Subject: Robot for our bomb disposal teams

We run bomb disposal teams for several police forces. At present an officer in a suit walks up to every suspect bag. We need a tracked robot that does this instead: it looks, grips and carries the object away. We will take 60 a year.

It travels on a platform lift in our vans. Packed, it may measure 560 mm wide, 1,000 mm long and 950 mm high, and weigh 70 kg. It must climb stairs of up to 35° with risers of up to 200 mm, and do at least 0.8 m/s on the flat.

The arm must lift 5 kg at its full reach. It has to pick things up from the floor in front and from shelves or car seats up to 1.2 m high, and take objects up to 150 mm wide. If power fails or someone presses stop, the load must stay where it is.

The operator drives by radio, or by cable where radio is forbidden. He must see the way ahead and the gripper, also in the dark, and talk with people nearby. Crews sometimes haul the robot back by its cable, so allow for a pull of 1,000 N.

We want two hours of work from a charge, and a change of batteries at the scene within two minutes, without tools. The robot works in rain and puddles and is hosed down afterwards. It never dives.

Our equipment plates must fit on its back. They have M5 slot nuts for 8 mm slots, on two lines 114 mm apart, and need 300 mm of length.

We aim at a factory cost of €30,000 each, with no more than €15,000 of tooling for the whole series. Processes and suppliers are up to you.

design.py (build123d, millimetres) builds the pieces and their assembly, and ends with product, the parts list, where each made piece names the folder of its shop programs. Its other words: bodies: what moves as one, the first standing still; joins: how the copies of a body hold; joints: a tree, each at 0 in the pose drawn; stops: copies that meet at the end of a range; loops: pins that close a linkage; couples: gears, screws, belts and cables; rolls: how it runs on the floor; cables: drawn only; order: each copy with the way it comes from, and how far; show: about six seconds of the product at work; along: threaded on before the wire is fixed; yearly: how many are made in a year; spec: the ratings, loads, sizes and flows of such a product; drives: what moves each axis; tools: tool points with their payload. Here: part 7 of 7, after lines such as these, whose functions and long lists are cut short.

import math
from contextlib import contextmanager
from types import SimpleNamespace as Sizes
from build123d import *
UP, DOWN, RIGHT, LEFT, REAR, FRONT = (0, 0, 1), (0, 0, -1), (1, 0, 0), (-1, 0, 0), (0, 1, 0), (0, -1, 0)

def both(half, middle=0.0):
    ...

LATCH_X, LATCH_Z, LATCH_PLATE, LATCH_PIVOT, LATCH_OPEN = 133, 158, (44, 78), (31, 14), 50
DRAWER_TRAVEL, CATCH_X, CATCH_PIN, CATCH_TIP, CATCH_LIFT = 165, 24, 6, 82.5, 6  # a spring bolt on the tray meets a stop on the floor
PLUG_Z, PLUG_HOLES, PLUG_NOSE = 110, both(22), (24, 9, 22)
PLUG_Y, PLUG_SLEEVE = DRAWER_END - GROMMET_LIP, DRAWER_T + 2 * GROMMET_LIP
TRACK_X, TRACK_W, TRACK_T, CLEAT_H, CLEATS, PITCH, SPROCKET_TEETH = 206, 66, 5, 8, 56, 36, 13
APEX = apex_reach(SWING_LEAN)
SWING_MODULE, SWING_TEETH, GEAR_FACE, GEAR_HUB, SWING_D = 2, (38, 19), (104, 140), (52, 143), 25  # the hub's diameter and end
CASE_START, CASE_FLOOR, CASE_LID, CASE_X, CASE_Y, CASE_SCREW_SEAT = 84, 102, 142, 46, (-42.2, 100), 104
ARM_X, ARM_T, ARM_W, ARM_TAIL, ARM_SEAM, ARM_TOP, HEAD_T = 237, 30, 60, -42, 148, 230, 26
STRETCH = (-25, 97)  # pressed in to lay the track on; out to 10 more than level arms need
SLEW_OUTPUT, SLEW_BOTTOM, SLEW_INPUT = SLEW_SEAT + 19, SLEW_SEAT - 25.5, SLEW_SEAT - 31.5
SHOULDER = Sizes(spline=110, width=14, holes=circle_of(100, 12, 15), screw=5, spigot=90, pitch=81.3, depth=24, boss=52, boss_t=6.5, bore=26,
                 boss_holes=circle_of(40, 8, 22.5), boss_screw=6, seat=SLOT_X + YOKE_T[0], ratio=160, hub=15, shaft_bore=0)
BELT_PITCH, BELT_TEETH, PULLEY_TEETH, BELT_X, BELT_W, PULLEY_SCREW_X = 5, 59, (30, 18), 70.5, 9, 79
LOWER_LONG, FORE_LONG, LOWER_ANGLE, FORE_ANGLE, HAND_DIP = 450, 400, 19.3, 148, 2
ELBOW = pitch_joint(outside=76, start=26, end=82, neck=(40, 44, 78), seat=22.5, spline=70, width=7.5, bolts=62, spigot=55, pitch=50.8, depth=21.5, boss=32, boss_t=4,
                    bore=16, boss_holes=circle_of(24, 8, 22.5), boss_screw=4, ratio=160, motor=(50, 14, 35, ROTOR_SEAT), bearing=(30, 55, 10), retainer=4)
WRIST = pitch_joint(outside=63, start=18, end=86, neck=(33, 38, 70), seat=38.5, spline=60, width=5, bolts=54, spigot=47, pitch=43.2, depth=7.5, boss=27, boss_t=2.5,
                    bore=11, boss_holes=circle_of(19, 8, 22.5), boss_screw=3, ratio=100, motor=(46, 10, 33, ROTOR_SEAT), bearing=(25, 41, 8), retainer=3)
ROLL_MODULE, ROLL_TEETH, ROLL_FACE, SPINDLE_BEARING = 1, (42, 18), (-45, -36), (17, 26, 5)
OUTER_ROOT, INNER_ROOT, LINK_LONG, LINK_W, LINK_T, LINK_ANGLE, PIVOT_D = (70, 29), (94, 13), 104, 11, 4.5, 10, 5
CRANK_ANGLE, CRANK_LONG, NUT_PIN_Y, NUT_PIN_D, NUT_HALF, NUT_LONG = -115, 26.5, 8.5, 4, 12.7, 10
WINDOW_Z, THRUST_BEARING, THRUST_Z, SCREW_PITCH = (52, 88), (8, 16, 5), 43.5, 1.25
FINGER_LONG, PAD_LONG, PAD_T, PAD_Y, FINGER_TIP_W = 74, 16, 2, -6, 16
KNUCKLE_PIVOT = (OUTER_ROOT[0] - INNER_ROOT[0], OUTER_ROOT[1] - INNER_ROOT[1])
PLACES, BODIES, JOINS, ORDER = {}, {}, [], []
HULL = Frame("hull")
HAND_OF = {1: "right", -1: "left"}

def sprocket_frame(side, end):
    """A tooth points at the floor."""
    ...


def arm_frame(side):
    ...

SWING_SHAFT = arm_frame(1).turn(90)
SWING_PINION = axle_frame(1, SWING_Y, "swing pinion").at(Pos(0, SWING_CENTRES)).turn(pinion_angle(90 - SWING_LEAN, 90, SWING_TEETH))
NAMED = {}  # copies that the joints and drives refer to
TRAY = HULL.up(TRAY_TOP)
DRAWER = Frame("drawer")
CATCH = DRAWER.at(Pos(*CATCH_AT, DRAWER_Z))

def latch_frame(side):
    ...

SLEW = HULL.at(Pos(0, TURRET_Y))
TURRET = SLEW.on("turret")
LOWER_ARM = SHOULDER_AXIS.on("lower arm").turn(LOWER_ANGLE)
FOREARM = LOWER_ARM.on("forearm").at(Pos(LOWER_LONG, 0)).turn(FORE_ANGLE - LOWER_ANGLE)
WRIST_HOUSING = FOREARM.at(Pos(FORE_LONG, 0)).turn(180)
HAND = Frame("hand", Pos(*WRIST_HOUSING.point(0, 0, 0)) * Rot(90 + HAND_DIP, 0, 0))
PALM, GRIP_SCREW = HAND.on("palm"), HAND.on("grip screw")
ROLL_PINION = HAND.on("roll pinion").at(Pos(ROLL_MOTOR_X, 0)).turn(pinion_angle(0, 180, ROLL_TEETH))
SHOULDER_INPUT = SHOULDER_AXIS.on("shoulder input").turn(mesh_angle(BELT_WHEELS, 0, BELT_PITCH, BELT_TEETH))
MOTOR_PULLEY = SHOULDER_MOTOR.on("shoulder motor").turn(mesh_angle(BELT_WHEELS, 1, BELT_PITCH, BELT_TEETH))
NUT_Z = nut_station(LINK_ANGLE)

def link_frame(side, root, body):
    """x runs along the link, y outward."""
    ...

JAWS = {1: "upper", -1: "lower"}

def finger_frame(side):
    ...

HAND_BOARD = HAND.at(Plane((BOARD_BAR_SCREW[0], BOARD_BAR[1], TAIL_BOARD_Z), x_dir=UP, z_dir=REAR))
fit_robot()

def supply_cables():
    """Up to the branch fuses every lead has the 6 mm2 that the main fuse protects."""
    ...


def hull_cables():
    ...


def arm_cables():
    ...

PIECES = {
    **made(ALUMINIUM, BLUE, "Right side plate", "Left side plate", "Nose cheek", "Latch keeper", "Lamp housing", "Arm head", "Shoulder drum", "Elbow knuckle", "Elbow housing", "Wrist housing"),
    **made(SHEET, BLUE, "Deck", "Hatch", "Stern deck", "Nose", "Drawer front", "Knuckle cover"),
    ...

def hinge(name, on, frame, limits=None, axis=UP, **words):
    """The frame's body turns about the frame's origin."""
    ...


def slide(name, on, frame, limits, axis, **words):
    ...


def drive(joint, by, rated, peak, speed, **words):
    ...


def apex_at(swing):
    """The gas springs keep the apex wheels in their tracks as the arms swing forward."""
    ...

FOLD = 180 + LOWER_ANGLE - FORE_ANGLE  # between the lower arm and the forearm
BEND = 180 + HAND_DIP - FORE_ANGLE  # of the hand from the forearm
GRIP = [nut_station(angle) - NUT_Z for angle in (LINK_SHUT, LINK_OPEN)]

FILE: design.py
JOINTS = [
    slide("drawer", "hull", DRAWER, (0, PLUG_Y + PLUG_NOSE[2]), FRONT, comes_out=True, after={"right latch": LATCH_OPEN, "left latch": LATCH_OPEN, "drawer catch": CATCH_LIFT}),
    slide("drawer catch", "drawer", CATCH.on("drawer catch"), (0, CATCH_LIFT), UP, holds_by=NAMED["catch"]),
    hinge("swing", "hull", SWING_SHAFT),
    hinge("swing pinion", "hull", SWING_PINION.up(CASE_START)),
    hinge("turret", "hull", TURRET.up(SLEW_OUTPUT), both(150)),
    hinge("slew rotor", "hull", SLEW.on("slew rotor").up(SLEW_INPUT)),
    hinge("shoulder", "turret", LOWER_ARM, (-15 - LOWER_ANGLE, 195 - LOWER_ANGLE)),
    hinge("shoulder input", "turret", SHOULDER_INPUT.up(BELT_X)),
    hinge("shoulder motor", "turret", MOTOR_PULLEY.up(BELT_X)),
    hinge("elbow", "lower arm", FOREARM, (FOLD - 280, FOLD - 10)),
    hinge("elbow rotor", "forearm", FOREARM.on("elbow rotor").up(ELBOW.stack)),
    hinge("wrist", "forearm", HAND, both(90, -BEND), RIGHT),
    hinge("wrist rotor", "forearm", WRIST_HOUSING.on("wrist rotor").up(WRIST.stack)),
    hinge("wrist roll", "hand", PALM),
    hinge("roll pinion", "hand", ROLL_PINION.up(ROLL_FACE[0])),
    slide("grip", "palm", PALM.on("grip nut").up(NUT_Z), GRIP, UP),
    hinge("grip screw", "palm", GRIP_SCREW.up(THRUST_Z)),
]
COUPLES = [
    {"follows": "swing pinion", "drive": "swing", "ratio": -SWING_TEETH[0] / SWING_TEETH[1], "between": ["Swing pinion-1", "Swing gear-1"]},
    {"follows": "slew rotor", "drive": "turret", "ratio": -160, "between": ["Slew reducer input-1", "Slew reducer output-1"], "unit": True},
    {"follows": "shoulder input", "drive": "shoulder", "ratio": -SHOULDER.ratio, "between": ["Shoulder wave generator-1", "Shoulder flexspline-1"], "unit": True},
    {"follows": "shoulder motor", "drive": "shoulder input", "between": ["Small pulley-1", "Large pulley-1"], "belt": "Toothed belt-1"},
    {"follows": "elbow rotor", "drive": "elbow", "ratio": ELBOW.ratio, "between": ["Elbow wave generator-1", "Elbow flexspline-1"], "unit": True},
    {"follows": "wrist rotor", "drive": "wrist", "ratio": -WRIST.ratio, "between": ["Wrist wave generator-1", "Wrist flexspline-1"], "unit": True},
    {"follows": "roll pinion", "drive": "wrist roll", "ratio": -ROLL_TEETH[0] / ROLL_TEETH[1], "between": ["Roll pinion-1", "Roll gear-1"]},
    {"follows": "grip screw", "drive": "grip", "ratio": -360 / SCREW_PITCH, "between": ["Lead screw-1", "Grip nut-1"]},
]
DRIVES = [
    drive("swing", NAMED["swing motor"], 250, 330, 10, brake=True),
    drive("turret", ["Slew stator-1", "Slew rotor-1"], 40, 92, 11, brake=True),
    drive("shoulder", ["Shoulder gearmotor-1", "Shoulder gearmotor shaft-1"], 137, 205, 9, brake=True),
    drive("elbow", ["Elbow stator-1", "Elbow rotor-1"], 52, 78, 15, brake=True),
    drive("wrist", ["Wrist stator-1", "Wrist rotor-1"], 16, 32, 20, brake=True),
    drive("wrist roll", ["Roll gearmotor-1", "Roll gearmotor shaft-1"], 7, 10, 60, brake=True),
    drive("grip", ["Grip gearmotor-1", "Grip gearmotor shaft-1"], 1200, 1400, 2.7, **{"with": "wrist roll"}),
]
STOPS, LOOPS = [], []
for side, hand in HAND_OF.items():
    outward, arm, track, jaw = (0, 0, side), arm_frame(side), NAMED[side, "track"], JAWS[side]
    JOINTS += [
        *[hinge(f"{hand} {name}", "hull", sprocket_frame(side, end).up(TRACK_X), axis=outward) for name, end in (("track", "rear"), ("front sprocket", "front"))],
        hinge(f"{hand} road wheel", "swing arms", arm.on(f"{hand} road wheel").up(TRACK_X), axis=outward),
        slide(f"{hand} stretch", "swing arms", arm.on(f"{hand} slider").at(Pos(0, ARM_TOP, ARM_X)), STRETCH, REAR, holds_by=NAMED[side, "gas spring"]),
        hinge(f"{hand} apex wheel", f"{hand} slider", arm.on(f"{hand} apex wheel").at(Pos(0, APEX, TRACK_X)), axis=outward),
        hinge(f"{hand} latch", "drawer", latch_frame(side).on(f"{hand} latch").at(Pos(0, *LATCH_PIVOT)), (0, LATCH_OPEN), LEFT, holds_by=NAMED[side, "latch"]),
        hinge(f"{jaw} outer link", "palm", link_frame(side, OUTER_ROOT, f"{jaw} outer link")),
        hinge(f"{jaw} inner link", "palm", link_frame(side, INNER_ROOT, f"{jaw} inner link")),
        hinge(f"{jaw} finger", f"{jaw} outer link", finger_frame(side).at(Pos(*KNUCKLE_PIVOT))),
    ]
    COUPLES += [{"follows": f"{hand} {name}", "drive": f"{hand} track", "between": [NAMED[side, wheel], NAMED[side, "rear"]], "belt": track} for name, wheel in (("front sprocket", "front"), ("road wheel", "road"), ("apex wheel", "apex"))]
    COUPLES.append({"follows": f"{hand} front sprocket", "drive": f"{hand} track", "between": [NAMED[side, end, "chain"] for end in ("front", "rear")], "belt": NAMED[side, "chain"]})
    DRIVES.append(drive(f"{hand} track", NAMED[side, "track motor"], 17, 28, 720, brake=True))
    STOPS += [{"joint": f"{hand} stretch", "at": STRETCH[0], "between": [NAMED[side, "rod"], NAMED[side, "arm"]]}, {"joint": f"{hand} stretch", "at": STRETCH[1], "between": NAMED[side, "gas spring"][::-1]}]
    LOOPS += [{"between": [f"{jaw} inner link", f"{jaw} finger"], "at": finger_frame(side).point(0, 0, 0), "axis": PALM.way(RIGHT)},
              {"type": "slot", "between": [f"{jaw} outer link", "grip nut"], "at": PALM.point(0, side * NUT_PIN_Y, NUT_Z), "axis": PALM.way(RIGHT),
               "along": link_frame(side, OUTER_ROOT, "palm").turn(CRANK_ANGLE).way(RIGHT)}]

product = {
    "name": "Tracked bomb disposal robot",
    "yearly": 60,
    "pieces": PIECES,
    "bodies": BODIES,
    "joins": JOINS,
    "joints": JOINTS,
    "stops": STOPS,
    "loops": LOOPS,
    "couples": COUPLES,
    "drives": DRIVES,
    "tools": [{"on": "Finger-1", "at": PALM.point(0, 0, INNER_ROOT[0] + LINK_LONG + FINGER_LONG - 2 * PAD_LONG), "payload_kg": 5}],
    # The robot runs on its tracks, which both sprockets drive
    "rolls": {"along": list(FRONT), "wheels": [[f"{hand} track", NAMED[side, "rear"]] for side, hand in HAND_OF.items()]},
    # Rails: 24 V (23 to 28.7), 40 A from two packs through the drawer's plug and the main fuse; every return meets at the return bar. Behind the 5 A fuse and
    # the key switch the main board makes 12 V, 3 A for cameras, radios, lamps and the arm's logic, and 5 V and 3.3 V for its own logic and the hull's encoders.
    # The contactor gives the drive rail to both drivers, to the braking chopper, which holds it at 29.2 V, and through the 10 A fuse and the main board to the arm (8 A).
    # The stop button's first contact lies in series with the contactor's coil. Its second feeds, through a relay, the release rail (2 A) from the battery's side:
    # every brake coil, the drivers' safe-torque-off inputs and the enable of the arm's bridges hang on it, so that a motor which the load drives cannot keep them open.
    # Relay and contactor hold through the relay's own contact, and close again only on a reset pulse. The controller reads the button and the release rail.
    # The brake outputs are pulsed to a mean of 24 V. The encoders' 5 V data reach the controllers through buffers.
    # The arm's harness runs from board to board: 24 V, its return, and a signal cable with 12 V, the release rail, CAN, and the video with its own return,
    # which ends in a difference amplifier on the main board.
    # Right driver: right track motor (20 A, with brake and encoder in its cable); slew motor and slew brake. Left driver: left track and swing motors.
    # Main board: swing and slew encoders, lamps, front camera, speaker and microphone (through the drawer's plug), both radios and the tether.
    # A joint board's two bridges (40 V, 8 A peak) measure their phase currents, which sets the torque limits and the grip force. Its motor plugs carry
    # the phases and the brake's coil, its sensor plugs the Hall sensors and the absolute encoder.
    # Turret board: shoulder motor with brake and Hall sensors, shoulder encoder. Forearm board: motor, brake, Hall sensors and encoder of the elbow (A)
    # and of the wrist (B). Hand board: roll motor with brake and Hall sensors, and the roll encoder (A); grip motor with Hall sensors, which is homed
    # against its open stop (B); the wrist camera. Each aerial has its coaxial lead to a radio.
    "cables": supply_cables() + hull_cables() + arm_cables(),
    "order": ORDER,
    "show": [
        {"move": {"roll": 150, "shoulder": 62, "elbow": -42, "wrist": -5, **apex_at(5)}, "seconds": 1.3},
        {"move": {"shoulder": 125, "elbow": -52, "wrist": -28, "wrist roll": 90, "grip": 0.7 * GRIP[1], **apex_at(0)}, "seconds": 1.4},
        {"move": {"grip": 0}, "seconds": 0.6},
        {"move": {"shoulder": 85, "elbow": -60, "wrist": 15}, "seconds": 0.9},
        {"move": {"turret": 100, "wrist roll": 180}, "seconds": 1},
        {"move": {"turret": 0, "roll": 0}, "seconds": 1},
    ],
    "spec": {"grams": 55000, "volts": 24},
}
